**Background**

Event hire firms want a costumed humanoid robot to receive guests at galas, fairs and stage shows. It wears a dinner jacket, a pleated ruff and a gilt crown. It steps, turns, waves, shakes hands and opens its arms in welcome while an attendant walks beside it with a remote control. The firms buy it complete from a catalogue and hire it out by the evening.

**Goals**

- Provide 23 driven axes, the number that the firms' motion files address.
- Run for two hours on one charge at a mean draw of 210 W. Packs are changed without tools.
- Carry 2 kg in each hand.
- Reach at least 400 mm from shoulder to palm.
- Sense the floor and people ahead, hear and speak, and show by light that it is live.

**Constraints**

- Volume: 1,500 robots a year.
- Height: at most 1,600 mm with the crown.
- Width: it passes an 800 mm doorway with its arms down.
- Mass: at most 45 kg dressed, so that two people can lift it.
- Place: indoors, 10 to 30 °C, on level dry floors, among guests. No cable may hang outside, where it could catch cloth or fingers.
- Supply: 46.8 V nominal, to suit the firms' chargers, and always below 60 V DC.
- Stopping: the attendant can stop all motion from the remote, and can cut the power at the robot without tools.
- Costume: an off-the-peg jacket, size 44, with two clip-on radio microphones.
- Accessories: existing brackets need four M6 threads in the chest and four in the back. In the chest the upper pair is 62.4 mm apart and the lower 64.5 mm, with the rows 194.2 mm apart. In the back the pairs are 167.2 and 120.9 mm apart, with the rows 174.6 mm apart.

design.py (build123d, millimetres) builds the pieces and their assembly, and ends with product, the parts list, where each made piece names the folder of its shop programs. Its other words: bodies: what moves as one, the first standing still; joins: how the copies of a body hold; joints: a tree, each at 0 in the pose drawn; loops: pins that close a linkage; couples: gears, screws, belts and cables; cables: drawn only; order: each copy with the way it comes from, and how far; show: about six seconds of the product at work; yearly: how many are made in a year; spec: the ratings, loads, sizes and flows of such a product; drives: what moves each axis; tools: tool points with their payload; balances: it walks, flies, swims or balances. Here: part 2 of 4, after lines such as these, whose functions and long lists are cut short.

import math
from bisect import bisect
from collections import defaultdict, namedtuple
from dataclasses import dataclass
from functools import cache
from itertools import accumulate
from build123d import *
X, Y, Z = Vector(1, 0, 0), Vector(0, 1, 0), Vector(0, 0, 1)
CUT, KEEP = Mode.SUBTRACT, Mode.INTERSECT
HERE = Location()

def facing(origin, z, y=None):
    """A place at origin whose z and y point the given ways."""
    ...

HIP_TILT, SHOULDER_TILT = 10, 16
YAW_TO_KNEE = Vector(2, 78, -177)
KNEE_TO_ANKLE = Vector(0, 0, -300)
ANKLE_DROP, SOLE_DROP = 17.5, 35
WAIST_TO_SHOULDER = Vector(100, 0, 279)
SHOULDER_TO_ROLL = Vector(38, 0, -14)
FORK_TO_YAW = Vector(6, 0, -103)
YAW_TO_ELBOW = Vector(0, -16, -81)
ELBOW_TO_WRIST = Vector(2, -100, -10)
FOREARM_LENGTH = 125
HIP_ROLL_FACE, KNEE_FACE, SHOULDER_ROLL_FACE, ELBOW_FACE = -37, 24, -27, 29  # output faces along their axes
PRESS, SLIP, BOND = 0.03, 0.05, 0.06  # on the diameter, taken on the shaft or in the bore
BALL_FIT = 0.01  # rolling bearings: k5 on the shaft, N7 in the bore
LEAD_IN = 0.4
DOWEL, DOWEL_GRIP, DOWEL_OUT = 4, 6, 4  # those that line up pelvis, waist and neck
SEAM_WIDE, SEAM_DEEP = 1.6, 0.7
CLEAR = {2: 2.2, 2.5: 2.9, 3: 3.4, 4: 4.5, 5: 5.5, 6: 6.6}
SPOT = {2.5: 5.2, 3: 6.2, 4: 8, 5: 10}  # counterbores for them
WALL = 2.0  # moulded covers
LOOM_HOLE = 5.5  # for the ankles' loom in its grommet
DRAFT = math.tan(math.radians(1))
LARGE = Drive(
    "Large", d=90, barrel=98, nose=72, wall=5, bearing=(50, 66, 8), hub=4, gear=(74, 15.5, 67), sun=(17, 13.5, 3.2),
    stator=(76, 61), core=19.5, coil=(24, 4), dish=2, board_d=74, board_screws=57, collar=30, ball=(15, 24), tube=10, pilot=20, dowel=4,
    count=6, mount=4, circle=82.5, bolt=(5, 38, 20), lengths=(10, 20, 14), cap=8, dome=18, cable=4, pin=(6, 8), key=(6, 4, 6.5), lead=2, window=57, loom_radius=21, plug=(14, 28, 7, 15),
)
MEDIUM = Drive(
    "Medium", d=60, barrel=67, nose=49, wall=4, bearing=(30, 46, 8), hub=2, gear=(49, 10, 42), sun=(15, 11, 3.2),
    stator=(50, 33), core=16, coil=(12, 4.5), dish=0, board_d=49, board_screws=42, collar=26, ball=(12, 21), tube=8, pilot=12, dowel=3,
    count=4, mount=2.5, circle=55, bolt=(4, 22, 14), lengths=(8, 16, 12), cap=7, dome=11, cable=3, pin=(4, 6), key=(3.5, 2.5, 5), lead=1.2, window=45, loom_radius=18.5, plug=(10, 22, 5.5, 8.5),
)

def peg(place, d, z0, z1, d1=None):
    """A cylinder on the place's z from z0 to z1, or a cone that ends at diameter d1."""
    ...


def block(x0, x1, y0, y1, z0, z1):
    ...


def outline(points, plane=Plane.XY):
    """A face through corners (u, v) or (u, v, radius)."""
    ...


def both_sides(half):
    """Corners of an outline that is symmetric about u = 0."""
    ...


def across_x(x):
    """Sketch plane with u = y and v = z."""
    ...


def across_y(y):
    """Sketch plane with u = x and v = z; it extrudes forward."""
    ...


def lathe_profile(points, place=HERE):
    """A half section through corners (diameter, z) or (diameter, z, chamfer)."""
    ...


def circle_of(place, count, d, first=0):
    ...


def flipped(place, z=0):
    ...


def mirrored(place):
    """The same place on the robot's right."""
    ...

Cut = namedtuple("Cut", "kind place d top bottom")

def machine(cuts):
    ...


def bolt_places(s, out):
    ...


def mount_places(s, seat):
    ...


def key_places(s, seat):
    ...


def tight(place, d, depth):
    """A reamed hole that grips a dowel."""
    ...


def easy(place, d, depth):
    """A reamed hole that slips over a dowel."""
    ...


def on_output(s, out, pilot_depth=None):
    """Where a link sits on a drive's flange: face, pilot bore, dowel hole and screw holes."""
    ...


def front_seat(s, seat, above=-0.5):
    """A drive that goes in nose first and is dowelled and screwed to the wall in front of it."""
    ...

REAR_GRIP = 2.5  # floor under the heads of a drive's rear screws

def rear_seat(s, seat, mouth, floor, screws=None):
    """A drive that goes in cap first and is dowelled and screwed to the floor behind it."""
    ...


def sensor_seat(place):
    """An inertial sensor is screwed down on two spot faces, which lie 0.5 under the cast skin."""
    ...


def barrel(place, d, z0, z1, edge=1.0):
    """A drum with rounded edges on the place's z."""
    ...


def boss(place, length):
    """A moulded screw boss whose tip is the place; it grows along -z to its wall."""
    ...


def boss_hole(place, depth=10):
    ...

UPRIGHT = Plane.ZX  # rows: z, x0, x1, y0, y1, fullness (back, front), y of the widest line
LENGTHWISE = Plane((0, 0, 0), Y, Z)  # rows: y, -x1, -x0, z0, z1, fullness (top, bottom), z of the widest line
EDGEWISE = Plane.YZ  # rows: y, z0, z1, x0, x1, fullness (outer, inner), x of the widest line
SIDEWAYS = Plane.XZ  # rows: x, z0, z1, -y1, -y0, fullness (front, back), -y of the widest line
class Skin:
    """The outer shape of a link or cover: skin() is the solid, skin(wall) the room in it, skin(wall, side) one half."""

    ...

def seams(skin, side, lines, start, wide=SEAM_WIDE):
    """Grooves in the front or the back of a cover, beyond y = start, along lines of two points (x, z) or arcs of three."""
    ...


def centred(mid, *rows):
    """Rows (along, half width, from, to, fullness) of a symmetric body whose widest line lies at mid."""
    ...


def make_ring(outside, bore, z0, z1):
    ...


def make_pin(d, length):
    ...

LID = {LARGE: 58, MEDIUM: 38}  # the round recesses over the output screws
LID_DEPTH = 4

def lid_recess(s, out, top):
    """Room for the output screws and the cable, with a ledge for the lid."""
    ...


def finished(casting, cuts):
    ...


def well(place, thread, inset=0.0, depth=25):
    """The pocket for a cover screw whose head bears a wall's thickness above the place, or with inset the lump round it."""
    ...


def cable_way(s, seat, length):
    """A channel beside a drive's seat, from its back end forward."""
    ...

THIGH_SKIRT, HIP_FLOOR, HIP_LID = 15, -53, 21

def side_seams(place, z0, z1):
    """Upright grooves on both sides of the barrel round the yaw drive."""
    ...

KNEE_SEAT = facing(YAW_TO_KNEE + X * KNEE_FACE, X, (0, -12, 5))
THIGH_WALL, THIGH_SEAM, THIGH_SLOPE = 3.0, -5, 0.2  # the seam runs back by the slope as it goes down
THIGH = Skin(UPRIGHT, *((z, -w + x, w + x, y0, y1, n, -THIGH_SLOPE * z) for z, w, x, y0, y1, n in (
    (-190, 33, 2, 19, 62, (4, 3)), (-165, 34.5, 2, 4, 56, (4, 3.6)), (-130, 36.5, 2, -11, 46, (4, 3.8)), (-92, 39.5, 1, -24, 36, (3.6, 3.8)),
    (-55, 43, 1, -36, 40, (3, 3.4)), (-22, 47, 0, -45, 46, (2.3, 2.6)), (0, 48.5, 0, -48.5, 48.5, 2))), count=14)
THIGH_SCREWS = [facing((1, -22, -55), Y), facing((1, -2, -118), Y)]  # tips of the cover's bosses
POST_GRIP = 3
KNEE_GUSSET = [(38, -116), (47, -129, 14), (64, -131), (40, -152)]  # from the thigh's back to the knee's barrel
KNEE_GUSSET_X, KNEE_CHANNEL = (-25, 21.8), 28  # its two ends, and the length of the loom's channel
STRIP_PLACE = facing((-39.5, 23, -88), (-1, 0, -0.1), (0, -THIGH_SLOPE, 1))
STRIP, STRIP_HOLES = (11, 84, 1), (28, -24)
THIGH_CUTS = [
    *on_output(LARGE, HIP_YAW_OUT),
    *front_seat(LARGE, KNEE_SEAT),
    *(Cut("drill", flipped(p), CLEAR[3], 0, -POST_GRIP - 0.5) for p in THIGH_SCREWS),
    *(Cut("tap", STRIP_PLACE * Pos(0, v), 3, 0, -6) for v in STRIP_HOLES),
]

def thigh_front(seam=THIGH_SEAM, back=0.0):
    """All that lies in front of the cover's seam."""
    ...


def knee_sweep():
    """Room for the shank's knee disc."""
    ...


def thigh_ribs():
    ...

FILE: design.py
@cache
def thigh_casting():
    with BuildPart() as thigh:
        add(THIGH())
        with BuildSketch(Plane(STRIP_PLACE)):
            SlotOverall(STRIP[1], STRIP[0] - 2, rotation=90)
        extrude(amount=-5)
        add((THIGH(THIGH_WALL) & block(-60, 60, -60, 80, -200, -LARGE.wall)).cut(*thigh_ribs()), mode=CUT)
        add(thigh_front().cut(*thigh_ribs()), mode=CUT)
        add([peg(p, 10, 0, length) for p, length in zip(THIGH_SCREWS, (60, 42.5))])
        add(barrel(KNEE_SEAT, LARGE.barrel, LARGE.end, -1))
        extrude(outline(KNEE_GUSSET, across_x(KNEE_GUSSET_X[0])), KNEE_GUSSET_X[1] - KNEE_GUSSET_X[0])
        revolve(lathe_profile([(0, 0), (LARGE.d + 2, 0), (LARGE.d + 2, THIGH_SKIRT), (LARGE.barrel, THIGH_SKIRT, 0.8), (LARGE.barrel + 1, -2, 0.8), (0, -2)]))
        add([knee_sweep(), *side_seams(HERE, 0, THIGH_SKIRT)], mode=CUT)
        add([peg(p, SPOT[3], POST_GRIP, 70) for p in THIGH_SCREWS], mode=CUT)
        add(peg(KNEE_SEAT, LARGE.nose + 1, 0, -8), mode=CUT)
        add(cable_way(LARGE, KNEE_SEAT, KNEE_CHANNEL), mode=CUT)
    return thigh.part


@cache
def make_thigh():
    return finished(thigh_casting(), THIGH_CUTS)


def thigh_cover_windows():
    lip = outline(both_sides([(16, -181, 5), (24, -194)]), across_y(60))
    return [Pos(YAW_TO_KNEE.X, 0, 0) * Solid.extrude(lip, Y * -80), peg(KNEE_SEAT, LARGE.barrel + 2, -80, 30),
            peg(KNEE_SEAT * Pos(0, LARGE.cable_way - 1), LARGE.cable + 4, -80, -50), block(-60, 60, -70, 30, THIGH_SEAM - 0.3, 10)]


@cache
def make_thigh_cover():
    with BuildPart() as cover:
        add(THIGH(0, -1))
        add(THIGH(WALL, -1).cut(*(boss(p, 20) for p in THIGH_SCREWS)), mode=CUT)
        for window in thigh_cover_windows():
            add(window, mode=CUT)
        add([boss_hole(p) for p in THIGH_SCREWS], mode=CUT)
    return cover.part


def make_thigh_strip():
    with BuildPart() as strip:
        with BuildSketch():
            RectangleRounded(*STRIP[:2], 4)
            with Locations([(0, v) for v in STRIP_HOLES]):
                Circle(CLEAR[3] / 2, mode=CUT)
        extrude(amount=STRIP[2])
    return strip.part


# ---------------------------------------------------------------- shank: on the knee output, round the two ankle drives
KNEE_OUT = facing(X * KNEE_FACE, X)
KNEE_DISC, ANKLE_FACE, CALF_SEAM = 13, 21.5, -14
ANKLE_SEATS = {"upper": facing((ANKLE_FACE, 1, -84), X, Y), "lower": facing((-ANKLE_FACE, -17, -145), -X, Y)}
SHANK = Skin(UPRIGHT, *centred(CALF_SEAM, (-262, 25, -30, 34, (5, 3)), (-228, 27, -37, 36, (5, 3)), (-204, 30, -45, 38, (6.5, 3)), (-180, 35.5, -52, 40, (8, 3.6)),
                               (-150, 38, -57, 43, (7.5, 4.2)), (-95, 38, -60, 47, (7.5, 3.8)), (-50, 37.5, -61, 42, (7.5, 3.4)), (6, 35, -59, 30, (4, 3))))
SHANK_WEB = [(-39, -25), (-39, -100, 3), (-22, -100, 3), (-22, -59, 5), (4, -59, 10), (18, -52, 10), (33, -56, 2), (33, -25)]  # from the knee disc, round the upper crank
WEB_FACE = 35
WEB_PLAN = [(0, -39), (31.5, -39), (WEB_FACE - 0.5, -22), (WEB_FACE, -10), (WEB_FACE - 0.8, 18), (33, 33), (0, 33)]  # it fills the room under the covers
NECK_BLEND = 4  # from the knee disc to the haunches
SHANK_SPINE = [(-44, -59, 3), (-50.3, -142), (-36, -184), (9, -198), (31, -126, 20), (34.3, -84), (33, -54, 2), (14, -52), (0, -59)]  # it ties both barrels to web and column
SHANK_SPINE_X = (-9, 10)
SHANK_HAUNCH = [(-39, -25), (-39, -59), (-44, -125), (-10, -125), (34.3, -84), (33, -54), (33, -47), (0, -43)]  # from the web to the spine
HAUNCH_TOP = [(-9, -59), (ANKLE_FACE - 1, -43), (ANKLE_FACE - 1, -125), (-9, -125)]  # seen from the front
STRUT = [(-31, -206, 3), (-29, -240, 30), (-12, KNEE_TO_ANKLE.Z - 10, 10), (14, KNEE_TO_ANKLE.Z - 10, 10), (-9, -254, 8), (-9, -206, 3)]
STRUT_RIB, STRUT_RIB_HIGH = [(-24, -209, 2), (-22.5, -243, 30), (-9.5, -289, 2), (-2.5, -287, 2), (-15.5, -242, 23), (-17, -209, 2)], 0.8
SHIN_END, SHIN_TOP = -203, 4
FORK_INSIDE, FORK_OUTSIDE, PIN_D, BUSH_D, BUSH_FLANGE = 17, 23, 8, 10, 1
PITCH_PIN, ROLL_PIN = 45, 36  # lengths
ANKLE_PLATE_PLACE = facing((0, -32.5, -233), (0, -1, -0.2))
ANKLE_PLATE, ANKLE_PLATE_HOLES = (40, 57, 1.5), (15, -13)
SHIN_SCREWS = [facing((0, -36, -188), Y), facing((25, -39, -64), Y), facing((-25, -39, -64), Y)]  # tips of its bosses
CALF_SCREWS = [facing((0, 37, -128), Y), facing((0, 31, -212), Y)]
KNEE_LOOM_WAY, KNEE_LOOM_LENGTH = Rot(144, 0, 0) * Pos(31, 0, 29.2) * Rot(0, -7.5, 0), 38  # from the lid's recess through the middle of the neck
SHANK_CUTS = [
    *on_output(LARGE, KNEE_OUT),
    *(c for seat in ANKLE_SEATS.values() for c in (Cut("seat", flipped(seat), MEDIUM.d, ANKLE_FACE + 14, -MEDIUM.face), *front_seat(MEDIUM, seat, WEB_FACE - ANKLE_FACE + 0.5)[1:])),
    Cut("ream", facing(KNEE_TO_ANKLE, X), BUSH_D, FORK_OUTSIDE, -FORK_OUTSIDE - 0.5),
    *(Cut("tap", ANKLE_PLATE_PLACE * Pos(0, v), 3, 0, -8) for v in ANKLE_PLATE_HOLES),
    *(Cut("tap", p, 3, 0, -7.5) for p in CALF_SCREWS),
    *(c for p, top in zip(SHIN_SCREWS, (50, 70)) for c in (Cut("spot", p, 6.2, top, POST_GRIP), Cut("drill", flipped(p), CLEAR[3], 0, -POST_GRIP - 0.5))),
    Cut("drill", KNEE_LOOM_WAY, LOOM_HOLE, KNEE_LOOM_LENGTH + 6, -4),
]


def thigh_room():
    return barrel(KNEE_OUT, LARGE.barrel + 3, -40, 0, NECK_BLEND)


@cache
def shank_casting():
    upper, lower = ANKLE_SEATS.values()
    with BuildPart() as shank:
        add(barrel(KNEE_OUT, LARGE.barrel - 1, 0, KNEE_DISC, 3))
        add(Solid.extrude(outline(SHANK_WEB, across_x(ANKLE_FACE - 1)), X * 20) & Solid.extrude(outline(WEB_PLAN), Z * -120))
        add(Solid.extrude(outline(SHANK_HAUNCH, across_x(-20)), X * 50) & Solid.extrude(outline(HAUNCH_TOP, across_y(50)), Y * -100))
        extrude(outline(SHANK_SPINE, across_x(SHANK_SPINE_X[0])), SHANK_SPINE_X[1] - SHANK_SPINE_X[0])
        add(thigh_room(), mode=CUT)
        extrude(outline([(-36, -165), (-36, -215.5), (-27, -260.5), (-10, -266, 3), (9, -215, 20), (9, -160)], across_x(-FORK_INSIDE)), 2 * FORK_INSIDE)  # column
        add([peg(seat, MEDIUM.barrel, -ANKLE_FACE - 14, -1) for seat in (upper, lower)])
        add([*stop_lugs(upper), *stop_lugs(lower)])
        add([peg(facing((0, y, z), X), 5, -14, 14) for y, z in ((-18.5, -111.5), (2.5, -117.5))])  # they fill the clefts between the two barrels
        for x in (FORK_INSIDE, -FORK_OUTSIDE):
            extrude(outline(STRUT, across_x(x)), FORK_OUTSIDE - FORK_INSIDE)
        for x in (FORK_OUTSIDE, -FORK_OUTSIDE - STRUT_RIB_HIGH):
            extrude(outline(STRUT_RIB, across_x(x)), STRUT_RIB_HIGH)
        for x in (3, -FORK_INSIDE):
            extrude(outline([(-8, -196, 3), (4, -196, 3), (4, -216, 10), (-8, -248, 2)], across_x(x)), FORK_INSIDE - 3, mode=CUT)
        for p, length in zip(CALF_SCREWS, (26, 25)):
            add(peg(p, 9, 0, -length))
        add(lid_recess(LARGE, KNEE_OUT, KNEE_DISC), mode=CUT)
        add([peg(seat, MEDIUM.nose + 1, 0, -8) for seat in (upper, lower)], mode=CUT)
        add([peg(seat, MEDIUM.d + 2, -ANKLE_FACE - 14, -56) for seat in (upper, lower)], mode=CUT)
    return shank.part


@cache
def make_shank():
    return finished(shank_casting(), SHANK_CUTS)


def knee_scoop():
    return peg(facing((0, 0, 0), X), LARGE.barrel + 3, -60, 60)


SHIN_OUTLINE = both_sides([(17, SHIN_END, 6), (44, -160), (44, -56), (15, SHIN_TOP, 8)])  # from the front, with the tongue under the knee
CALF_OUTLINE = both_sides([(10.5, -260, 8), (16.5, -201, 30), (44, -152), (44, -20)])  # from the back; the rods show beside its tail


def drafted(corners, y0, y1):
    """A prism along y that widens toward y1."""
    wider = [(x + math.copysign(1, x), z + (z + 100) * 0.01, *r) for x, z, *r in corners]
    return Solid.make_loft([outline(corners, across_y(y0)).outer_wire(), outline(wider, across_y(y1)).outer_wire()], True)


def make_shin_cover():
    with BuildPart() as cover:
        add(SHANK(0, -1))
        add(SHANK(WALL, -1).cut(*(boss(p, 22) for p in SHIN_SCREWS)), mode=CUT)
        add(drafted(SHIN_OUTLINE, -66, CALF_SEAM + 6), mode=KEEP)
        add(knee_scoop(), mode=CUT)
        add([boss_hole(p, depth) for p, depth in zip(SHIN_SCREWS, (11, 15, 15))], mode=CUT)
    return cover.part


def calf_scoop():
    """Room for the thigh when the knee is folded."""
    return Solid.extrude(outline([(-20, -51), (22, -53, 30), (60, -78), (60, 10), (-20, 10)], across_x(-60)), X * 120)


def make_calf_cover():
    with BuildPart() as cover:
        add(SHANK(0, 1))
        add(SHANK(WALL, 1).cut(*(well(p, 3, WALL) for p in CALF_SCREWS)), mode=CUT)
        add(SHANK(1.1, 1) & Solid.extrude(outline([(-20, -58), (35, -66), (35, -106), (-20, -114)], across_x(-50)), X * 100), mode=CUT)  # room for the crank pin of either leg
        add(drafted(CALF_OUTLINE, 50, CALF_SEAM - 6), mode=KEEP)
        add(calf_scoop(), mode=CUT)
        add([well(p, 3) for p in CALF_SCREWS], mode=CUT)
        add([peg(p, CLEAR[3], -1, WALL) for p in CALF_SCREWS], mode=CUT)
    return cover.part


def make_ankle_plate():
    with BuildPart() as plate:
        with BuildSketch():
            RectangleRounded(*ANKLE_PLATE[:2], 3)
            with Locations([(0, v) for v in ANKLE_PLATE_HOLES]):
                Circle(CLEAR[3] / 2, mode=CUT)
            with Locations((0, -ANKLE_PLATE[1] / 2)):
                SlotOverall(18, 6, rotation=90, mode=CUT)
            with Locations((0, ANKLE_PLATE[1] / 2)):
                Circle(3, mode=CUT)
        extrude(amount=ANKLE_PLATE[2])
    return plate.part


# ---------------------------------------------------------------- ankle linkage
# Crank and heel lever are equal and parallel, and stand level near the middle of the ankle's pitch
CRANK, CRANK_RISE = 28, 7  # throw, and degrees over the level when upright
CRANK_STOPS, STOP_LUG = (-63, 41), (9, 12, 3)  # degrees from upright at which a crank meets a lug of the shank; the lug's depth, length and reach up the crank's flank
CRANK_HUB, CRANK_EYE, CRANK_ARM, CRANK_SHOULDER = 15.5, 6, 3.2, (8, 4.5)  # radii, the arm's thickness, and its pin's shoulder
CRANK_LEAN = math.asin((CRANK_HUB - CRANK_EYE) / CRANK)  # of its flanks
# A spherical plain bearing: bore, outside, width of ball and of outer ring, the ball's diameter, and the rod's eye round it
Spherical = namedtuple("Spherical", "name bore outside wide ring ball eye")
CRANK_BEARING, HEEL_BEARING = Spherical("GE6C", 6, 14, 6, 4, 10, 19), Spherical("GEG8C", 8, 19, 11, 6, 16, 25)  # ISO 12240-1; they tilt 13 and 21 degrees
ROD_THICK, ROD_WIDE, ROD_BLEND = 5, 8, 8
ROD_NECK = (6, 50, 75)  # at both ends, to pass the crank's hub, the other drive and the strut: width, length from the eye, end of the taper
HEEL_BUSH = (12, 30, 1)  # outside, length, and the chamfers that let the bearings' rings tilt
HEEL_PIN = Vector((HEEL_BUSH[1] + HEEL_BEARING.wide) / 2, CRANK, 0).rotate(Axis.X, CRANK_RISE) + Z * ANKLE_DROP  # ball centres on the foot
CRANK_PIN = Pos(0, CRANK, CRANK_SHOULDER[1] + CRANK_BEARING.wide / 2)
# A journal ends just inside its ball, so that the screw clamps the ball
JOURNAL_PLAY, JOURNAL_SHORT = 0.02, 0.2
CRANK_END, HEEL_END = CRANK_SHOULDER[1] + CRANK_BEARING.wide - JOURNAL_SHORT, HEEL_PIN.X + HEEL_BEARING.wide / 2 - JOURNAL_SHORT
CRANK_JOURNAL = Cut("stud", Pos(0, CRANK), CRANK_BEARING.bore - JOURNAL_PLAY, CRANK_END, CRANK_SHOULDER[1])
CRANK_CUTS = [*on_output(MEDIUM, HERE), CRANK_JOURNAL, Cut("tap", Pos(0, CRANK, CRANK_END), 4, 0, -CRANK_END - 1.5)]
HEEL_PIN_PROFILE = [(0, -HEEL_END), (HEEL_BEARING.bore - JOURNAL_PLAY, -HEEL_END, LEAD_IN), (HEEL_BEARING.bore - JOURNAL_PLAY, HEEL_END, LEAD_IN), (0, HEEL_END)]
HEEL_PIN_CUTS = [Cut("tap", end * Pos(0, 0, HEEL_END), 5, 0, -9) for end in (HERE, flipped(HERE))]


def make_turned(profile, cuts):
    with BuildPart() as piece:
        revolve(lathe_profile(profile))
        machine(cuts)
    return piece.part


def crank_outline():
    with BuildSketch() as shape:
        Circle(CRANK_HUB)
        with Locations((0, CRANK)):
            Circle(CRANK_EYE)
        add(outline(both_sides([(r * math.cos(CRANK_LEAN), y + r * math.sin(CRANK_LEAN)) for r, y in ((CRANK_HUB, 0), (CRANK_EYE, CRANK))])))
    return shape.sketch


def stop_lugs(seat):
    """Two lugs on the wall round an ankle drive's nose. At each end of its swing the crank's flank lies flat on one."""
    (deep, long, high), hand = STOP_LUG, math.copysign(1, seat.position.X)
    wall, lugs = peg(HERE, MEDIUM.barrel, -1, high) - peg(HERE, MEDIUM.nose + 1, -1, high), []
    for angle in CRANK_STOPS:
        side = -hand * math.copysign(1, angle)
        flank = Rot(0, 0, hand * (CRANK_RISE + angle)) * Pos(0, CRANK) * Rot(0, 0, side * math.degrees(CRANK_LEAN)) * Pos(side * (CRANK_EYE + deep / 2), 0)
        lugs.append(seat * (flank * block(-deep / 2, deep / 2, -long, 0, -1, high) & wall))
    return lugs


@cache
def crank_casting():
    """Hub, arm and pin are one piece."""
    with BuildPart() as crank:
        extrude(crank_outline(), CRANK_ARM)
        add(peg(HERE, 2 * CRANK_HUB - 1, 0, MEDIUM.wall))
        (shoulder, high), d = CRANK_SHOULDER, CRANK_JOURNAL.d
        pin = [(0, CRANK_ARM), (CRANK_EYE - 0.7, CRANK_ARM), (shoulder / 2, high), (d / 2, high, 0.2), (d / 2, CRANK_END), (0, CRANK_END)]
        add(CRANK_JOURNAL.place * Solid.revolve(outline(pin, Plane.XZ), 360, Axis.Z))
    return crank.part


def make_crank():
    return finished(crank_casting(), CRANK_CUTS)


def make_spherical_ball(b):
    with BuildPart() as ball:
        Sphere(b.ball / 2)
        revolve(lathe_profile([(b.bore, -b.wide / 2, 0.3), (b.outside, -b.wide / 2), (b.outside, b.wide / 2), (b.bore, b.wide / 2, 0.3)]), mode=KEEP)
    return ball.part


def make_spherical_ring(b):
    with BuildPart() as ring:
        Cylinder(b.outside / 2, b.ring)
        Sphere(b.ball / 2 + 0.03, mode=CUT)
    return ring.part


def make_heel_bush():
    (outside, length, edge), bore = HEEL_BUSH, HEEL_BEARING.bore + 0.01
    with BuildPart() as bush:
        revolve(lathe_profile([(bore, -length / 2), *((outside + 0.02, end * length / 2, edge) for end in (-1, 1)), (bore, length / 2)]))
    return bush.part


def crank_place(which):
    """Where a crank stands on the shank when the ankle is upright."""
    seat = ANKLE_SEATS[which]
    return seat * Rot(0, 0, math.copysign(CRANK_RISE, seat.position.X))


def heel_pin(which):
    sign = 1 if which == "upper" else -1
    return facing((sign * HEEL_PIN.X, HEEL_PIN.Y, HEEL_PIN.Z), X * sign)


def rod_length(which):
    return round(((crank_place(which) * CRANK_PIN).position - (KNEE_TO_ANKLE - Z * ANKLE_DROP + heel_pin(which).position)).length, 2)


def rod_eyes(which):
    return (0, HEEL_BEARING), (rod_length(which), CRANK_BEARING)


def rod_cuts(which):
    return [Cut("seat", Pos(0, y, ROD_THICK), b.outside - BALL_FIT, 0, -ROD_THICK - 0.5) for y, b in rod_eyes(which)]


def rod_outline(which):
    length, (neck, straight, taper) = rod_length(which), ROD_NECK
    with BuildSketch() as shape:
        end = [(neck / 2, 0), (neck / 2, straight), (ROD_WIDE / 2, taper)]
        add(outline(both_sides([*end, *((x, length - y) for x, y in end[::-1])])))
        for y, b in rod_eyes(which):
            with Locations((0, y)):
                Circle(b.eye / 2)
        fillet([v for v in shape.vertices() if abs(v.X) < ROD_WIDE / 2 + 0.1 and min(v.Y, length - v.Y) < HEEL_BEARING.eye], ROD_BLEND)
    return shape.sketch


def make_rod(which):
    """One flat piece with an eye at each end."""
    with BuildPart() as rod:
        extrude(rod_outline(which), ROD_THICK)
        machine(rod_cuts(which))
    return rod.part


CROSS_WIDE, CROSS_LONG, CROSS_EYE = FORK_INSIDE - BUSH_FLANGE - 0.1, 11, 15  # half lengths of its two eyes, and their diameter

ROLL_STOP, KEEL = 17, (20, 8, 6, 4)  # degrees at which the cross's keel lies on the foot's plate; its half width, thickness, the length of that face, its height at the tips
# The hardened axles slide in by hand, and a set screw on its flat locks each in the cross
AXLE_FLAT, SET_SCREW = (6, 0.5), (4, 4)
PITCH_AXLE, ROLL_AXLE = Rot(60, 0, 0) * facing((0, 0, 0), X), facing((0, 0, -ANKLE_DROP), -Y, X)  # the flat looks along y


def on_flat(axle, above=0.0):
    return axle * facing((0, PIN_D / 2 - AXLE_FLAT[1] + above, 0), Y)


CROSS_CUTS = [
    *(Cut("ream", axle, PIN_D + JOURNAL_PLAY, half, -half - 0.5) for axle, half in ((PITCH_AXLE, CROSS_WIDE), (ROLL_AXLE, CROSS_LONG))),
    *(Cut("tap", on_flat(axle, SET_SCREW[1]), SET_SCREW[0], 0, -SET_SCREW[1] - 2) for axle in (PITCH_AXLE, ROLL_AXLE)),
]


def make_axle(length):
    with BuildPart() as axle:
        add(Pos(0, 0, -length / 2) * make_pin(PIN_D, length))
        with BuildSketch(Plane(on_flat(HERE))):
            Rectangle(PIN_D, AXLE_FLAT[0])
        extrude(amount=1, mode=CUT)
    return axle.part


def keel_outline():
    """Seen from the front, about the roll axis."""
    (half, _, face, tip), turn = KEEL, math.radians(ROLL_STOP)
    under = lambda x: (INSOLE + FOOT_PLATE) / math.cos(turn) + x * math.tan(turn)
    return both_sides([(0, -tip / 2), (half, under(half) + tip, 1), (half, under(half)), (half - face, under(half - face))])


@cache
def cross_casting():
    with BuildPart() as cross:
        add(peg(facing((0, 0, 0), X), CROSS_EYE, -CROSS_WIDE, CROSS_WIDE))
        add(peg(facing((0, 0, -ANKLE_DROP), Y), CROSS_EYE, -CROSS_LONG, CROSS_LONG))
        with BuildSketch():
            RectangleRounded(12, 12, 2)
        extrude(amount=-ANKLE_DROP)
        extrude(Pos(0, 0, -ANKLE_DROP) * outline(keel_outline(), across_y(0)), KEEL[1] / 2, both=True)
    return cross.part


def make_cross():
    return finished(cross_casting(), CROSS_CUTS)


def make_bush():
    with BuildPart() as bush:
        bore, fit, length = PIN_D + 2 * PRESS, BUSH_D + PRESS, FORK_OUTSIDE - FORK_INSIDE - 0.5  # pressed in, it keeps half of this play
        revolve(lathe_profile([(bore, BUSH_FLANGE), (15, BUSH_FLANGE), (15, 0), (fit, 0), (fit, -length, 0.3), (bore, -length)]))
    return bush.part


# ---------------------------------------------------------------- foot; its origin lies on the roll axis
SOLE, FOOT_PLATE = 10, 7
INSOLE = SOLE - SOLE_DROP
SHOE = Skin(LENGTHWISE, *centred(INSOLE, (-141, 38, -40, 1, 3), (-88, 38.5, -40, 6, 2.8), (-62, 36, -40, 13, 2.8), (-38, 33.5, -40, 19, 3.2),
                                 (0, 33, -40, 24, 4.5), (69, 33, -40, 29, 5)), start=(38, "dome"), end=(30, "z"), count=26)
LUG_GAP = CROSS_LONG + BUSH_FLANGE + 0.1
HEEL_POST, HEEL_EYE = HEEL_BUSH[1] / 2 - 1.5, 9.5  # half its width, and its radius round the bush
LUG_FRONT, LUG_BACK = -LUG_GAP - 7, 34
# Studs under the foot take the sole's shear, and their screws nip it under washers; without them shoe and sole pull off as one
SOLE_STUD, SOLE_WASHER, SOLE_NIP = (7, 4.5), (12, 4.3, 1), 0.5
SOLE_SCREWS = [flipped(Pos(0, y), INSOLE - SOLE_STUD[1]) for y in (-110, -70, -30, 50)]
FOOT_CUTS = [
    Cut("ream", facing((0, 0, 0), -Y), BUSH_D, -LUG_FRONT, -LUG_BACK - 0.5),
    Cut("ream", facing((0, HEEL_PIN.Y, HEEL_PIN.Z), X), HEEL_BUSH[0], HEEL_POST, -HEEL_POST - 0.5),
    *(Cut("tap", p, 4, 0, -SOLE_STUD[1] - FOOT_PLATE - 1.5) for p in SOLE_SCREWS),
]


@cache
def foot_casting():
    deck = INSOLE + FOOT_PLATE
    with BuildPart() as foot:
        extrude(outline(both_sides([(28, -126, 22), (31, -85, 40), (27, -40, 40), (27, 60, 23)]), Plane.XY.offset(INSOLE)), FOOT_PLATE)
        lug = both_sides([(11, deck), (8, 8, 7)])
        extrude(outline(lug, across_y(-LUG_GAP)), -LUG_GAP - LUG_FRONT)
        extrude(outline(lug, across_y(LUG_BACK)), LUG_BACK - LUG_GAP)
        extrude(outline([(LUG_BACK - 15, -9), (LUG_BACK - 15, HEEL_PIN.Z), (LUG_BACK, HEEL_PIN.Z), (LUG_BACK, -9)], across_x(-9)), 18)  # heel post
        add(barrel(facing((0, HEEL_PIN.Y, HEEL_PIN.Z), X), 2 * HEEL_EYE, -HEEL_POST, HEEL_POST))
        add([peg(p, SOLE_STUD[0], 0, -SOLE_STUD[1]) for p in SOLE_SCREWS])
        extrude(outline([(LUG_FRONT, deck), (LUG_FRONT, -6.5), (-105, deck + 1), (-105, deck)], across_x(-5)), 10)  # rib
    return foot.part


def make_foot():
    return finished(foot_casting(), FOOT_CUTS)


def shoe_opening():
    corners = both_sides([(22, -36, 8), (28.5, -20, 12), (28, 54, 22)])
    return Solid.extrude(outline(corners, Plane.XY.offset(-5)), Z * 50)


BUMPER_HIGH, BUMPER_END, BUMPER_PROUD = 9, -35, 0.8
APRON = [(-145, INSOLE + 15), (-70, INSOLE + 17), (-20, INSOLE + 27), (75, INSOLE + 36)]  # the seam round the upper, from the side
TONGUE_SLIT = (2, -52)  # width and front end


def make_shoe():
    with BuildPart() as shoe:
        add(SHOE(0, 1))
        seam = outline([*APRON, *((y, z + SEAM_WIDE) for y, z in APRON[::-1])], across_x(-50))
        add(Solid.extrude(seam, X * 100) - SHOE(0.4, 1), mode=CUT)
        add(SHOE(-BUMPER_PROUD, 1) & block(-50, 50, -150, BUMPER_END, INSOLE, INSOLE + BUMPER_HIGH))
        add(SHOE(2.5, 1), mode=CUT)
        add(shoe_opening(), mode=CUT)
        with BuildSketch():
            SlotCenterPoint((0, 0), (0, TONGUE_SLIT[1]), TONGUE_SLIT[0])
        extrude(amount=30, mode=CUT)
    return shoe.part


SOLE_OUTLINE = both_sides([(40, -142, 38), (40, -80, 90), (34, -35, 90), (34, 70, 31)])
TREAD = range(-110, 51, 20)
WELT = (5, 1.2, 0.4)  # the groove round the sole: height, width, depth


def make_sole():
    with BuildPart() as sole:
        extrude(outline(SOLE_OUTLINE, Plane.XY.offset(-SOLE_DROP)), SOLE)
        chamfer(sole.edges().group_by(Axis.Z)[0], 2)
        with BuildSketch(Plane.XY.offset(-SOLE_DROP)):
            with Locations([(0, y) for y in TREAD]):
                SlotOverall(48, 5)
        extrude(amount=2, mode=CUT)
        with BuildSketch(Plane.XY.offset(WELT[0] - SOLE_DROP)):
            Rectangle(100, 300)
            offset(outline(SOLE_OUTLINE), -WELT[2], mode=CUT)
        extrude(amount=WELT[1], mode=CUT)
        add([peg(p, SOLE_WASHER[0] + 0.6, SOLE_NIP, SOLE, SOLE_WASHER[0] + 1.6) for p in SOLE_SCREWS], mode=CUT)
        add([peg(p, SOLE_STUD[0] + 0.4, SOLE_NIP, -SOLE_STUD[1], SOLE_STUD[0] + 0.1) for p in SOLE_SCREWS], mode=CUT)
    return sole.part


# ---------------------------------------------------------------- shoulder link: on the pitch output, round the roll drive
SHOULDER_PITCH_OUT = facing((0, 0, 0), X, Y)
SHOULDER_ROLL_SEAT = facing(SHOULDER_TO_ROLL + Y * SHOULDER_ROLL_FACE, -Y, (-2, 0, 1))
SHOULDER_NECK = Skin(SIDEWAYS, (0, -35, 35, -35, 35, 2), (6, -35, 34, -35, 35, 2.2), (20, -35, 28, -34, 34, 2.8), (34, -35, 22, -33, 33, 3.6), (46, -35, 16, -32, 32, 4), draft=0, count=10)
NECK_FLAT = -29
NECK_FACE = 72  # the neck's whole end is skimmed, and the gate's stub with it
SHOULDER_LINK_CUTS = [
    Cut("face", flipped(SHOULDER_PITCH_OUT), NECK_FACE, 0, 0),
    *on_output(MEDIUM, SHOULDER_PITCH_OUT, 17)[1:],
    *front_seat(MEDIUM, SHOULDER_ROLL_SEAT),
    *(Cut("spot", p, SPOT[4], 72, MEDIUM.wall) for p in bolt_places(MEDIUM, SHOULDER_PITCH_OUT)),
]


@cache
def shoulder_link_casting():
    with BuildPart() as link:
        add(SHOULDER_NECK())
        add([block(3, 60, y, y + 20, -50, 50) for y in (-45.5, 25.5)], mode=CUT)  # room for the fork's cheeks
        add(block(-1, 60, -40, 40, -50, NECK_FLAT), mode=CUT)  # and for its floor
        add(barrel(SHOULDER_ROLL_SEAT, MEDIUM.barrel, MEDIUM.end, -1, 0.4))
        add(peg(SHOULDER_ROLL_SEAT, MEDIUM.nose + 1, 0, -8), mode=CUT)
        add(cable_way(MEDIUM, SHOULDER_ROLL_SEAT, 28), mode=CUT)
    return link.part


@cache
def make_shoulder_link():
    return finished(shoulder_link_casting(), SHOULDER_LINK_CUTS)


# ---------------------------------------------------------------- shoulder fork: on the roll output, round the yaw drive
SHOULDER_ROLL_OUT = facing(Y * SHOULDER_ROLL_FACE, -Y)
SHOULDER_YAW_SEAT = facing(FORK_TO_YAW, -Z)
ARM_SKIRT, FORK_FLOOR, FORK_BACK, ARM_LID = 32, -41.5, 32.5, 11.5
TAB, TAB_OUT = 13, 35.5  # the raised tabs on the cups of fork and elbow link: width, and distance from the axis
FORK_COLLAR = -62  # the seam round its back
FORK_REAR_LID = facing((0, 39, 0), Y)
FORK = Skin(UPRIGHT, (-70, -27.5, 39.5, -33.5, 33.5, 2, 0), (-56, -27.5, 39.5, -36, 36, 2.4, 0), (-40, -29, 39, -39, 40, 3.6, 0), (-20, -32, 36.5, -39.5, 40, 5, 0),
            (33, -33, 33, -39.5, 40, 5.5, 0), end=(33, "z"), draft=0)
FORK_CUTS = [
    *(c._replace(place=flipped(c.place), top=-c.bottom - 0.5, bottom=-0.5) for c in on_output(MEDIUM, SHOULDER_ROLL_OUT)[1:]),
    *rear_seat(MEDIUM, SHOULDER_YAW_SEAT, -ARM_SKIRT - 1, 10),
]
LOOM_RAMP = [(13, -4), (13, 6.5), (20, 6.5, 10), (37, 2.8, 3), (37, -4)]  # in a cheek's inner face: distance from the axis, depth


def fork_groove():
    """Cable way through the floor to the yaw drive."""
    return block(1.5, 6.5, SHOULDER_ROLL_FACE - 2.1, -19, -52, -30)


def fork_ramp():
    """It leads the loom out of the lid's recess, clear of the roll drive's nose."""
    return Solid.extrude(outline([(SHOULDER_ROLL_FACE - deep, -far, *r) for far, deep, *r in LOOM_RAMP], across_x(6.5)), X * -50)


@cache
def fork_casting():
    with BuildPart() as fork:
        add(FORK())
        add(block(-50, 50, 1, 50, FORK_COLLAR, FORK_COLLAR + SEAM_WIDE) - FORK(SEAM_DEEP), mode=CUT)
        add(Pos(FORK_TO_YAW.X, 0) * block(-TAB / 2, TAB / 2, -TAB_OUT, 0, -70, -64))
        extrude(outline([(SHOULDER_ROLL_FACE, 50), (SHOULDER_ROLL_FACE, FORK_FLOOR, 3), (FORK_BACK, FORK_FLOOR, 3), (FORK_BACK, 50)], across_x(-50)), 100, mode=CUT)
        notch = [(-50, -8), (-32, -8), (-20, -29, 30), (2, -35, 2), (2, FORK_FLOOR - 1.5, 3), (-50, FORK_FLOOR - 1.5)]
        for y in (-25, 50):
            extrude(outline(notch, across_y(y)), 25, mode=CUT)  # the cheeks are waisted on the inner side
        add(lid_recess(MEDIUM, SHOULDER_ROLL_OUT, ARM_LID), mode=CUT)
        add(peg(FORK_REAR_LID, LID[MEDIUM], -LID_DEPTH, 5), mode=CUT)
        add(peg(FORK_REAR_LID, LID[MEDIUM] - 3, -10, 0), mode=CUT)  # the way to the roll drive's plugs
        add([fork_groove(), fork_ramp()], mode=CUT)
        add(peg(SHOULDER_YAW_SEAT, 46, -40, MEDIUM.end - 5), mode=CUT)  # cable room
    return fork.part


@cache
def make_fork():
    return finished(fork_casting(), FORK_CUTS)


# ---------------------------------------------------------------- arm hub: on an output, with the next link pushed over it
HUB_D, HUB_HIGH = 52, 10
ARM_OUT = facing((0, 0, 0), -Z)


def hub_screws(out, d):
    """Three radial screws whose heads lie on the diameter d."""
    return [out * Rot(0, 0, 90 + 120 * k) * facing((d / 2, 0, HUB_HIGH / 2), X) for k in range(3)]


HUB_PROFILE = [(MEDIUM.pilot, 0, LEAD_IN), (HUB_D - SLIP, 0, LEAD_IN), (HUB_D - SLIP, HUB_HIGH, 0.8), (32, HUB_HIGH), (32, MEDIUM.wall), (MEDIUM.pilot, MEDIUM.wall)]
HUB_CUTS = [*on_output(MEDIUM, HERE)[2:], *(Cut("tap", p, 4, 0, -9.5) for p in hub_screws(HERE, HUB_D))]


def over_hub(d):
    return [Cut("seat", HERE, HUB_D, 0, -HUB_HIGH), *(Cut("sink", p, CLEAR[4], 0, (HUB_D - d) / 2 - 1) for p in hub_screws(ARM_OUT, d))]


# ---------------------------------------------------------------- upper arm: on the yaw hub, round the elbow drive
ELBOW_SEAT = facing(YAW_TO_ELBOW + X * ELBOW_FACE, X, (0, 1, 3))
UPPER_ARM_SCREWS_D = 66
UPPER_ARM = Skin(UPRIGHT, (-88, -21, 27, -12, 16, 5, 2), (-66, -21, 27.5, -13, 21, 4.5, 2), (-46, -22, 29, -13, 26, 3.2, 2), (-34, -25, 31, -13, 29, 2.6, 2),
                 (-20, -30, 32.5, -22, 32, 2.3, 1), (-6, -33, 33, -30.5, 33, 2.1, 0), (8, -33.5, 33.5, -33.5, 33.5, 2, 0), (ARM_SKIRT, -33.5, 33.5, -33.5, 33.5, 2, 0), draft=0, count=16)
UPPER_ARM_ROOM = Skin(UPRIGHT, (-62, -15, 20, -8, 17, 2, 0), (-34, -19, 22, -9.5, 22, 2, 0), (-20, -22.5, 23, -17, 23, 2, 0), (-8, -24, 24, -24, 24, 2, 0), draft=0, count=8)
UPPER_ARM_CUTS = [*over_hub(UPPER_ARM_SCREWS_D), *front_seat(MEDIUM, ELBOW_SEAT)]


@cache
def upper_arm_casting():
    with BuildPart() as arm:
        add(UPPER_ARM())
        add(barrel(ELBOW_SEAT, MEDIUM.barrel, MEDIUM.end, -1))
        add(peg(ELBOW_SEAT, MEDIUM.barrel + 6, -1, 20), mode=CUT)  # room for the elbow link's cheek
        add(peg(HERE, MEDIUM.d + 1.6, 0, ARM_SKIRT + 1), mode=CUT)
        add(UPPER_ARM_ROOM(), mode=CUT)
        add(peg(ELBOW_SEAT, MEDIUM.nose + 1, 0, -8), mode=CUT)
        add(cable_way(MEDIUM, ELBOW_SEAT, 16), mode=CUT)
    return arm.part


@cache
def make_upper_arm():
    return finished(upper_arm_casting(), UPPER_ARM_CUTS)


# ---------------------------------------------------------------- elbow link: on the elbow output, round the wrist drive
ELBOW_OUT = facing(X * ELBOW_FACE, X)
WRIST_SEAT = facing(ELBOW_TO_WRIST, -Y)
ELBOW_FLOOR, ELBOW_MOUTH = -37, -66
CROOK_RELIEF = 1.5  # the upper tab is lower, and clears the upper arm at full bend
ELBOW = Skin(EDGEWISE, (ELBOW_MOUTH, -43.5, 23.5, -31.5, 35.5, 2, 2), (-52, -43.5, 23.5, -31.5, 38, (2.4, 2), 2), (-36, -42.5, 24, -31.5, 41, (3.6, 2), 2),
             (-18, -36, 28, -30, 41.5, (5.5, 2), 2), (32, -32, 32, -28, 41.5, (6, 2), 2), end=(32, "z"), draft=0)
ELBOW_LINK_CUTS = [
    *on_output(MEDIUM, ELBOW_OUT),
    *rear_seat(MEDIUM, WRIST_SEAT, ELBOW_TO_WRIST.Y - ELBOW_MOUTH, 10),
]


def elbow_groove():
    """Cable way through the floor to the wrist drive."""
    return block(20, ELBOW_FACE + 1.9, -49, -30, -9.7, -4.3)


def elbow_ramp():
    """It leads the loom out of the lid's recess, clear of the elbow drive's nose."""
    return Solid.extrude(outline([(ELBOW_FACE + deep, -far, *r) for far, deep, *r in LOOM_RAMP], Plane.XY.offset(2.5)), Z * -55)


@cache
def elbow_link_casting():
    with BuildPart() as link:
        add(ELBOW())
        add(Pos(ELBOW_TO_WRIST.X, 0, ELBOW_TO_WRIST.Z) * block(-TAB / 2, TAB / 2, ELBOW_MOUTH, ELBOW_FLOOR, -TAB_OUT, TAB_OUT - CROOK_RELIEF))
        extrude(outline([(ELBOW_FACE, 50), (ELBOW_FACE, ELBOW_FLOOR, 3), (-50, ELBOW_FLOOR), (-50, 50)], Plane.XY.offset(-60)), 120, mode=CUT)
        add(lid_recess(MEDIUM, ELBOW_OUT, ARM_LID), mode=CUT)
        add([elbow_groove(), elbow_ramp()], mode=CUT)
        add(peg(WRIST_SEAT, 46, -40, MEDIUM.end - 5), mode=CUT)  # cable room
    return link.part


@cache
def make_elbow_link():
    return finished(elbow_link_casting(), ELBOW_LINK_CUTS)


# ---------------------------------------------------------------- forearm and hand; z points up the arm, -x is the palm's side
COLLAR_D, COLLAR_HIGH, WRIST_D, WRIST_WALL, CUFF = 61, 13, 41, 4, 13
FOREARM_SCREWS_D = 60
FOREARM_TAPER = [(59, -16), (57, -45), (WRIST_D, -FOREARM_LENGTH)]
FOREARM_PROFILE = [
    (48, 0), (COLLAR_D, 0, 1), (COLLAR_D, -COLLAR_HIGH, 1), (56, -COLLAR_HIGH), (56, -15), *FOREARM_TAPER, (0, -FOREARM_LENGTH),
    (0, WRIST_WALL - FOREARM_LENGTH), (WRIST_D - 5, WRIST_WALL - FOREARM_LENGTH), (48, -62),
]
# The hand is moulded over a core and through its cross hole; three screws inside the forearm hold the core
WRIST = Pos(0, 0, -FOREARM_LENGTH)
CORE_D, CORE_LONG, HAND_SCREWS = 26, 40, circle_of(HERE, 3, 17, 90)
CORE_PROFILE = [(0, 0), (CORE_D, 0), (CORE_D, -15, 1), (19, -15), (19, -CORE_LONG, 2), (0, -CORE_LONG)]
CORE_CUTS = [Cut("drill", facing((0, 0, -27), X), 10, 9.5, -10), *(Cut("tap", p, 4, 0, -11) for p in HAND_SCREWS)]
FOREARM_CUTS = [*over_hub(FOREARM_SCREWS_D), *(Cut("drill", flipped(WRIST * p), CLEAR[4], 0, -WRIST_WALL - 0.5) for p in HAND_SCREWS)]


@cache
def forearm_casting():
    with BuildPart() as forearm:
        revolve(lathe_profile(FOREARM_PROFILE))
        add([p * block(-8, 8, -COLLAR_HIGH / 2, COLLAR_HIGH - 4, 0, 2) for p in hub_screws(ARM_OUT, FOREARM_SCREWS_D)], mode=CUT)  # flats on the collar
        for side in (1, -1):
            seam = [*((side * (d / 2 - SEAM_DEEP), z) for d, z in FOREARM_TAPER), (side * 32, -FOREARM_LENGTH), (side * 32, FOREARM_TAPER[0][1])]
            extrude(outline(seam, across_x(0)), SEAM_WIDE / 2, both=True, mode=CUT)
        add(WRIST * make_ring(COLLAR_D, WRIST_D + 1.8, CUFF, CUFF + SEAM_WIDE), mode=CUT)  # seam of the cuff
    return forearm.part


def make_forearm():
    return finished(forearm_casting(), FOREARM_CUTS)


PALM = Skin(Plane((0, 0, 0), Z, X), (-84, -35, 37, -10, 10, 4), (-60, -36, 38, -13, 13, 3.2), (-40, -33, 36, -15, 15, 2.8), (-18, -25, 26, -17.5, 17.5, 2.3), (0, -20.5, 20.5, -20.5, 20.5, 2), draft=0, count=12)
CURL = [(0, -79), (-10, -104), (-26, -120), (-44, -128)]  # x and z of the knuckles and tips of the relaxed fingers
FINGERS = ((-27.5, -1, 0.8), (-9, 0, 1), (9, 0.5, 0.8), (26.5, 1, 0.3))  # y at the root, spread at each joint, length of the last joint
FINGER_RADII = (8.6, 8.2, 7.6, 6.9)
THUMB = [((0, -18, -30), 13), ((-6, -43, -52), 11), ((-13, -52, -77), 9.4), ((-18.5, -53, -97), 8.2)]


def digit(joints):
    """A finger: a ball at each joint and a slimmer cone between them."""
    for (a, ra), (b, rb) in zip(joints, joints[1:]):
        a, b = Vector(a), Vector(b)
        add(peg(facing(a, b - a, Y), 2 * ra - 1, 0, (b - a).length, 2 * rb - 1))
    add([Pos(p) * Rot(90, 0, 0) * Solid.make_sphere(r) for p, r in joints])


@cache
def make_hand():
    with BuildPart() as hand:
        for root, spread, last in FINGERS:
            line = [Vector(x, root + k * spread, z) for k, (x, z) in enumerate(CURL)]
            line[3] = line[2] + (line[3] - line[2]) * last
            digit(list(zip(line, FINGER_RADII)))
        digit(THUMB)
        add(PALM())
        add(make_turned(CORE_PROFILE, CORE_CUTS[:1]), mode=CUT)
    return hand.part


# ---------------------------------------------------------------- torso; its origin is the waist's output face
TORSO_WALL, TORSO_FOOT, TORSO_TOP = 2.5, 40, 320
TORSO = Skin(UPRIGHT, *centred(0, (TORSO_FOOT, 69, -63, 62, 3.6), (60, 75, -65, 64, 3.7), (87, 86, -67, 68, 4), (123, 95, -69, 71, 4), (200, 101, -72, 73, 4),
                               (228, 102, -76, 73, 3.8), (265, 103, -76, 71, 3.4), (295, 99, -67, 64, 3.2), (311, 94, -56, 55, 3), (TORSO_TOP, 86, -47, 48, 2.6)), count=26)
SHOULDER_PITCH_SEAT = Pos(WAIST_TO_SHOULDER) * Rot(0, -SHOULDER_TILT, 0) * facing((0, 0, 0), X)
SHOULDER_SEATS = [SHOULDER_PITCH_SEAT, mirrored(SHOULDER_PITCH_SEAT)]
CHEST_ROW, BACK_ROW = 296, 279
CHEST_M6 = [facing((side * x / 2, y, z), -Y) for x, y, z in ((62.4, -57, CHEST_ROW), (64.5, -62, CHEST_ROW - 194.2)) for side in (1, -1)]
BACK_M6 = [facing((side * x / 2, y, z), Y) for x, y, z in ((167.2, 42, BACK_ROW), (120.9, 57, BACK_ROW - 174.6)) for side in (1, -1)]
CHEST_SCREWS = [facing((side * x, y, z), Y) for x, y, z in ((28, -58, 252), (52, -50, 90)) for side in (1, -1)]  # tips of its bosses
BAY = (-45, 35, 108, 228)  # the battery's section: y0, y1, z0, z1
FRAME_SIDE, FRAME_FRONT, FRAME_WEB, FRAME_WALL, DECK = 78, -50, 37, 4, 312
BOARD_POST = 5
POWER_BOARD, POWER_HOLES = (92, 60, 1.6), [(x, y) for x in (-41, 41) for y in (-25, 25)]
POWER_PLACE = facing((0, FRAME_WEB - BOARD_POST, 64), -Y)
COMPUTER, COMPUTER_HOLES = (100, 72, 20), [(x, y) for x in (-45, 45) for y in (-31, 31)]
COMPUTER_PLACE = facing((0, FRAME_WEB + FRAME_WALL + 4, 192), Y)
# Air comes in under the waist and low in the right flank, and passes the power board. Two blowers drive it through the
# baffle and up the computer's fins; it leaves high in the right flank and round the shoulder drives
FAN, FAN_HOLES, FAN_POST, BAFFLE = (40, 15), [(-17, -17), (17, 17)], 7, 152
FAN_PLACES = [facing((x, FRAME_WEB + FRAME_WALL + FAN_POST, BAFFLE + 2 - FAN[0] / 2), Y) for x in (-21, 21)]
BRAKE_PLACE, BRAKE_HOLES = facing((-20, FRAME_WEB + FRAME_WALL, 68), Y), [(-10.7, -19.85), (10.7, 19.85)]
TORSO_SENSOR = facing((0.5 - FRAME_SIDE, 18, 122), -X)
SPEAKER_PLACE, SPEAKER_HOLES = facing((0, -42, 280), -Y), [(0, -24), (0, 24)]
# Speaker and microphones each have moulded ducts to the outside, whose tips sink into foam
SPEAKER_RIM, SPEAKER_DUCT, FOAM, FOAM_NIP = (42, 34, 13), (40.6, 37.8), 3, 1  # the rim: outside, bore, height
SOCKET_PLACE, SOCKET_HOLES = facing((-FRAME_SIDE, -5, 190), -X), [(0, -18), (0, 18)]
BATTERY_LEAD, BATTERY_WIRE, BATTERY_HOLE = facing((-72.9, -5, 90), (-35, 0, -12)), 4, 12  # two PTFE wires of 6 mm2
LATCH = 58  # the x of the edge that holds the battery
NECK_Y, NECK_BOLTS = 12, [(x, y) for x in (-34, 34) for y in (-16, 16)]
NECK_DOWELS = [Pos(x, 0, DECK) for x, _ in NECK_BOLTS[::2]]
WAIST_COVER_SCREWS = [flipped(Pos(x, y)) for x in (-34, 34) for y in (-28, 28)]
FRAME_POSTS = [place * Pos(*h) for place, holes in ((POWER_PLACE, POWER_HOLES), (COMPUTER_PLACE, COMPUTER_HOLES), *((f, FAN_HOLES) for f in FAN_PLACES)) for h in holes]
TORSO_CUTS = [
    *on_output(LARGE, HERE),
    *(Cut("seat", seat, MEDIUM.d, -1, MEDIUM.end) for seat in SHOULDER_SEATS),
    *(Cut("window", seat, MEDIUM.window, MEDIUM.end, MEDIUM.end - REAR_GRIP - 0.5) for seat in SHOULDER_SEATS),
    *(Cut("drill", p, CLEAR[2.5], MEDIUM.end, MEDIUM.end - REAR_GRIP - 0.5) for seat in SHOULDER_SEATS for p in mount_places(MEDIUM, seat)),
    *(easy(p, MEDIUM.mount, REAR_GRIP) for seat in SHOULDER_SEATS for p in key_places(MEDIUM, seat * Pos(0, 0, MEDIUM.end))),
    *(Cut("tap", p, 6, 0, -9) for p in CHEST_M6 + BACK_M6),
    *(Cut("tap", p, 3, 0, -11.5 if p.position.Y < FRAME_WEB + 10 else -7) for p in FRAME_POSTS),
    *(Cut("tap", place * Pos(*h), 3, 0, -5.5) for place, holes in ((SPEAKER_PLACE, SPEAKER_HOLES), (SOCKET_PLACE, SOCKET_HOLES), (BRAKE_PLACE, BRAKE_HOLES)) for h in holes),
    *(Cut("tap", Pos(x, y, DECK), 4, 0, -8) for x, y in NECK_BOLTS),
    *(tight(p, DOWEL, DOWEL_GRIP + 0.5) for p in NECK_DOWELS),
    *sensor_seat(TORSO_SENSOR),
    *(Cut("drill", flipped(p), CLEAR[3], 0, -POST_GRIP - 0.5) for p in CHEST_SCREWS),
    *(Cut("tap", p, 3, 0, -LARGE.wall - 1.5) for p in WAIST_COVER_SCREWS),
    Cut("drill", SOCKET_PLACE, 20, 0, -FRAME_WALL - 0.5),
    Cut("drill", BATTERY_LEAD, BATTERY_HOLE, 0, -5.5),
]


def bay_section(play, x):
    y0, y1, z0, z1 = BAY
    return outline([(y, z, 4) for y, z in ((y0 - play, z0), (y1 + play, z0), (y1 + play, z1 + 2 * play), (y0 - play, z1 + 2 * play))], across_x(x))


def battery_bay():
    return Solid.extrude(bay_section(0.3, FRAME_WALL - FRAME_SIDE), X * 300)


@cache
def torso_frame_casting():
    y0, y1, z0, z1 = BAY
    back, inner = FRAME_WEB + FRAME_WALL, FRAME_SIDE - FRAME_WALL
    with BuildPart() as frame:
        extrude(outline(both_sides([(42, 0, 4), (FRAME_SIDE, z0 - 3, 10), (FRAME_SIDE, 268), (56, 285), (50, DECK, 3)]), across_y(back)), back - FRAME_FRONT)
        extrude(outline([(-34, 0), (FRAME_FRONT, 80), (FRAME_FRONT, 236), (-42, 240), (-42, DECK), (30, DECK), (back, 270), (back, 28), (34, 0)], across_x(-90)), 180, mode=KEEP)
        extrude(outline(both_sides([(39.5, LARGE.wall, 4), (inner - 1, z0 - 4, 4)]), across_y(60)), 120, mode=CUT)  # power bay
        extrude(outline(both_sides([(inner, z1 + 4, 3), (inner, 262), (44, 280), (44, DECK - 6, 3)]), across_y(60)), 120, mode=CUT)  # shoulder bay
        extrude(outline(both_sides([(inner - 10, z0 + 8, 10), (inner - 10, z1 - 8, 10)]), across_y(FRAME_FRONT + 2)), 5, mode=CUT)  # the battery's box is closed in front, to carry the waist's torque
        extrude(outline(both_sides([(50, 30), (67, 80), (45.5, 80, 3), (45.5, z0 - 2)]), across_y(back)), FRAME_WALL)  # web for the power board
        add([block(*ends, FRAME_WEB, back + FAN_POST - 0.3, BAFFLE - 1.5, BAFFLE + 1.5) for ends in ((-41.5, -9), (4.5, 41.5))])  # baffle under the blowers, with a gap for leads
        extrude(outline(both_sides([(16, z1 + 14, 3), (16, z1 + 2), (36, z1 + 2), (36, DECK - 2)]), across_y(-38)), 4)  # web for the speaker, over the looms
        add([barrel(seat, MEDIUM.barrel, MEDIUM.end - REAR_GRIP, -1) for seat in SHOULDER_SEATS])
        add([peg(p, 12, 0, -length) for p, length in zip(CHEST_M6 + BACK_M6, (17, 17, 100, 100, 12, 12, 107, 107))])
        add([peg(p, 8, 0, -abs(p.position.Y - FRAME_WEB - FRAME_WALL / 2)) for p in FRAME_POSTS])
        for p in CHEST_SCREWS[:2]:
            add(peg(p, 11, 0, 18))
            add(peg(p, 6.4, POST_GRIP, 21), mode=CUT)
        for p in CHEST_SCREWS[2:]:
            add(p * block(-6, 6, -6, 16, 0, POST_GRIP))
        add(battery_bay(), mode=CUT)
        with BuildSketch(across_y(y0)):
            with Locations((LATCH - 5, (z0 + z1) / 2)):
                RectangleRounded(10, 26, 2)  # for the battery's latch
        extrude(amount=10, mode=CUT)
        add(peg(HERE, 50, 20, DECK + 1), mode=CUT)  # way for cables, air and the driver of the waist screws
    return frame.part


def make_torso_frame():
    return finished(torso_frame_casting(), TORSO_CUTS)


VENTS = [*range(122, 147, 8), *range(162, 227, 8)]  # in the right flank, under and over the baffle


def torso_windows():
    y0, y1, z0, z1 = BAY
    hatch = outline([(y0 - 1.5, z0 - 1), (0, z0 - 2), (y1 + 1, z0 - 1), (y1 + 1, z1 + 1), (0, z1 + 2), (y0 - 1.5, z1 + 1)], across_x(70))
    return [*(peg(seat, 73, -22, 20) for seat in SHOULDER_SEATS), Solid.extrude(hatch, X * 50)]


def vent_windows():
    return [Solid.extrude(outline([(-2, z - 2.5), (26, z - 1.5), (26, z + 1.5), (-2, z + 2.5)], across_x(-110)), X * 30) for z in VENTS]


SPEAKER_PORT = [(-18, 288, 1.5), (18, 288, 1.5), (0, 269, 1.5)]
CHEST_SEAMS = [((-88, 220), (0, 212), (88, 220)), ((-88, 214), (0, 206), (88, 214)), ((-66, 54), (66, 54)), *(((x * 63, 210), (x * 61.5, 130), (x * 56, 44)) for x in (1, -1))]
BACK_SEAMS = [((x * 84, 112), (x * 63, 89), (x * 47, 44)) for x in (1, -1)]
WAIST_PANEL = both_sides([(47, 18, 14), (55, TORSO_FOOT - 0.3)])


def speaker_port():
    return Solid.extrude(outline(SPEAKER_PORT, across_y(-55)), Y * -30)


def speaker_duct():
    (outside, bore), tip, taper = SPEAKER_DUCT, SPEAKER_RIM[2] + FOAM - FOAM_NIP, 30 * DRAFT
    return SPEAKER_PLACE * Solid.revolve(lathe_profile([(bore, tip), (outside, tip), (outside + taper, tip + 25), (bore - taper, tip + 25)]), 360, Axis.Z)

def air_baffle(side):
    """A rib in either shell, up to the frame and the blowers, with notches for the looms and the battery's leads."""
    x, front, back = FRAME_SIDE + 0.7, FRAME_FRONT - 0.7, FRAME_WEB + FRAME_WALL + 0.7
    edge = [(x, back), (42.8, back), (42.4, back + FAN_POST + FAN[1])] if side > 0 else [(x, front), (16, front), (15.7, front - 8)]
    with BuildPart() as rib:
        extrude(outline([(0.5 * side, BAFFLE - 0.5), (80 * side, BAFFLE - 1.25), (80 * side, BAFFLE + 1.25), (0.5 * side, BAFFLE + 0.5)], across_x(-110)), 220)
        extrude(outline(both_sides([(x + 0.8, 0), *edge]), Plane.XY.offset(BAFFLE)), 3, both=True, mode=CUT)
        if side > 0:
            add([peg(p * Pos(*FAN_HOLES[1]), 8, 0, FAN[1] + 2.2, 7) for p in FAN_PLACES], mode=CUT)  # for the blowers' screws
        else:
            extrude(outline([(-70, 0), (-88, 0), (-87.5, -10.5), (-70, -10.5)], Plane.XY.offset(BAFFLE)), 3, both=True, mode=CUT)
    return rib.part


def make_chest_shell():
    with BuildPart() as shell:
        add(TORSO(0, -1))
        add(seams(TORSO, -1, CHEST_SEAMS, -30), mode=CUT)
        add(TORSO(TORSO_WALL, -1).cut(air_baffle(-1), speaker_duct(), *(boss(p, 25) for p in CHEST_SCREWS)), mode=CUT)
        add([*torso_windows(), speaker_port()], mode=CUT)
        add([peg(p, CLEAR[6], 0, 20) for p in CHEST_M6], mode=CUT)
        add([boss_hole(p, depth) for p, depth in zip(CHEST_SCREWS, (14, 14, 11, 11))], mode=CUT)
    return shell.part


def make_back_shell():
    with BuildPart() as shell:
        add(TORSO(0, 1))
        add(seams(TORSO, 1, BACK_SEAMS, 30), mode=CUT)
        add(TORSO(TORSO_WALL, 1).cut(air_baffle(1), *(well(p, 6, WALL) for p in BACK_M6)), mode=CUT)
        add([*torso_windows(), *vent_windows()], mode=CUT)
        add([well(p, 6) for p in BACK_M6], mode=CUT)
        add([peg(p, CLEAR[6], -1, WALL) for p in BACK_M6], mode=CUT)
    return shell.part


WAIST = Skin(UPRIGHT, *centred(0, (-WALL, 52, -50, 50, 3), (8, 60, -56, 56, 3.2), (24, 65, -60, 59, 3.4), (TORSO_FOOT - 0.3, 68.5, -62.5, 61.5, 3.6)), draft=0, count=8)


def waist_cover_holes():
    inlets = [Rot(0, 0, turn + 15 * k) * block(39.5, 45.5, -4, 4, -WALL - 1, 1) for turn in (60, 240) for k in range(5)]
    return [peg(HERE, LARGE.nose + 3, -WALL - 1, 1), *(peg(p, CLEAR[3], -1, WALL + 1) for p in WAIST_COVER_SCREWS), *inlets]


def make_waist_cover():
    with BuildPart() as cover:
        add(WAIST())
        add(WAIST(-SEAM_DEEP) & Solid.extrude(outline(WAIST_PANEL, across_y(-20)), Y * -60))
        add(WAIST(WALL) & block(-99, 99, -99, 99, 0, 99), mode=CUT)
        add(waist_cover_holes(), mode=CUT)
    return cover.part


def make_battery():
    y0, y1, z0, z1 = BAY
    inner, y = FRAME_SIDE - FRAME_WALL, (y0 + y1) / 2
    with BuildPart() as battery:
        extrude(outline([(-inner, z0), (97, z0, 3), (104, z1, 3), (-inner, z1)], across_y(y1)), y1 - y0)
        extrude(bay_section(0, -inner), 200, mode=KEEP)
        extrude(outline([(LATCH - 6, y0), (LATCH - 0.1, y0 - 1.1), (LATCH - 0.1, y0)], Plane.XY.offset((z0 + z1) / 2)), 10, both=True)  # latch, with its lead-in
        with BuildSketch(across_x(93)):
            with Locations((y, z0 + 28), (y, z1 - 28)):
                RectangleRounded(36, 30, 5)  # finger wells of the two latches
        extrude(amount=15, mode=CUT)
        add(peg(facing((95, y + 18, (z0 + z1) / 2), X), 11, 0, 7))  # power button
        add([peg(facing((99.5, y + 4 - 6 * k, (z0 + z1) / 2), X), 2.5, 0, 3) for k in range(4)], mode=CUT)  # charge lamps
        add(peg(SOCKET_PLACE, 18.2, -FRAME_WALL, -FRAME_WALL - 9), mode=CUT)
    return battery.part


def plate_with_holes(size, thick, holes, radius=3):
    with BuildPart() as plate:
        with BuildSketch():
            RectangleRounded(*size, radius)
            with Locations(holes):
                Circle(1.6, mode=CUT)
        extrude(amount=thick)
    return plate.part


def make_battery_socket():
    with BuildPart() as socket:
        add(plate_with_holes((24, 46), 3, SOCKET_HOLES))
        add(peg(HERE, 18, 0, -FRAME_WALL - 8))
    return socket.part


def make_power_board():
    return plate_with_holes(POWER_BOARD[:2], POWER_BOARD[2], POWER_HOLES)
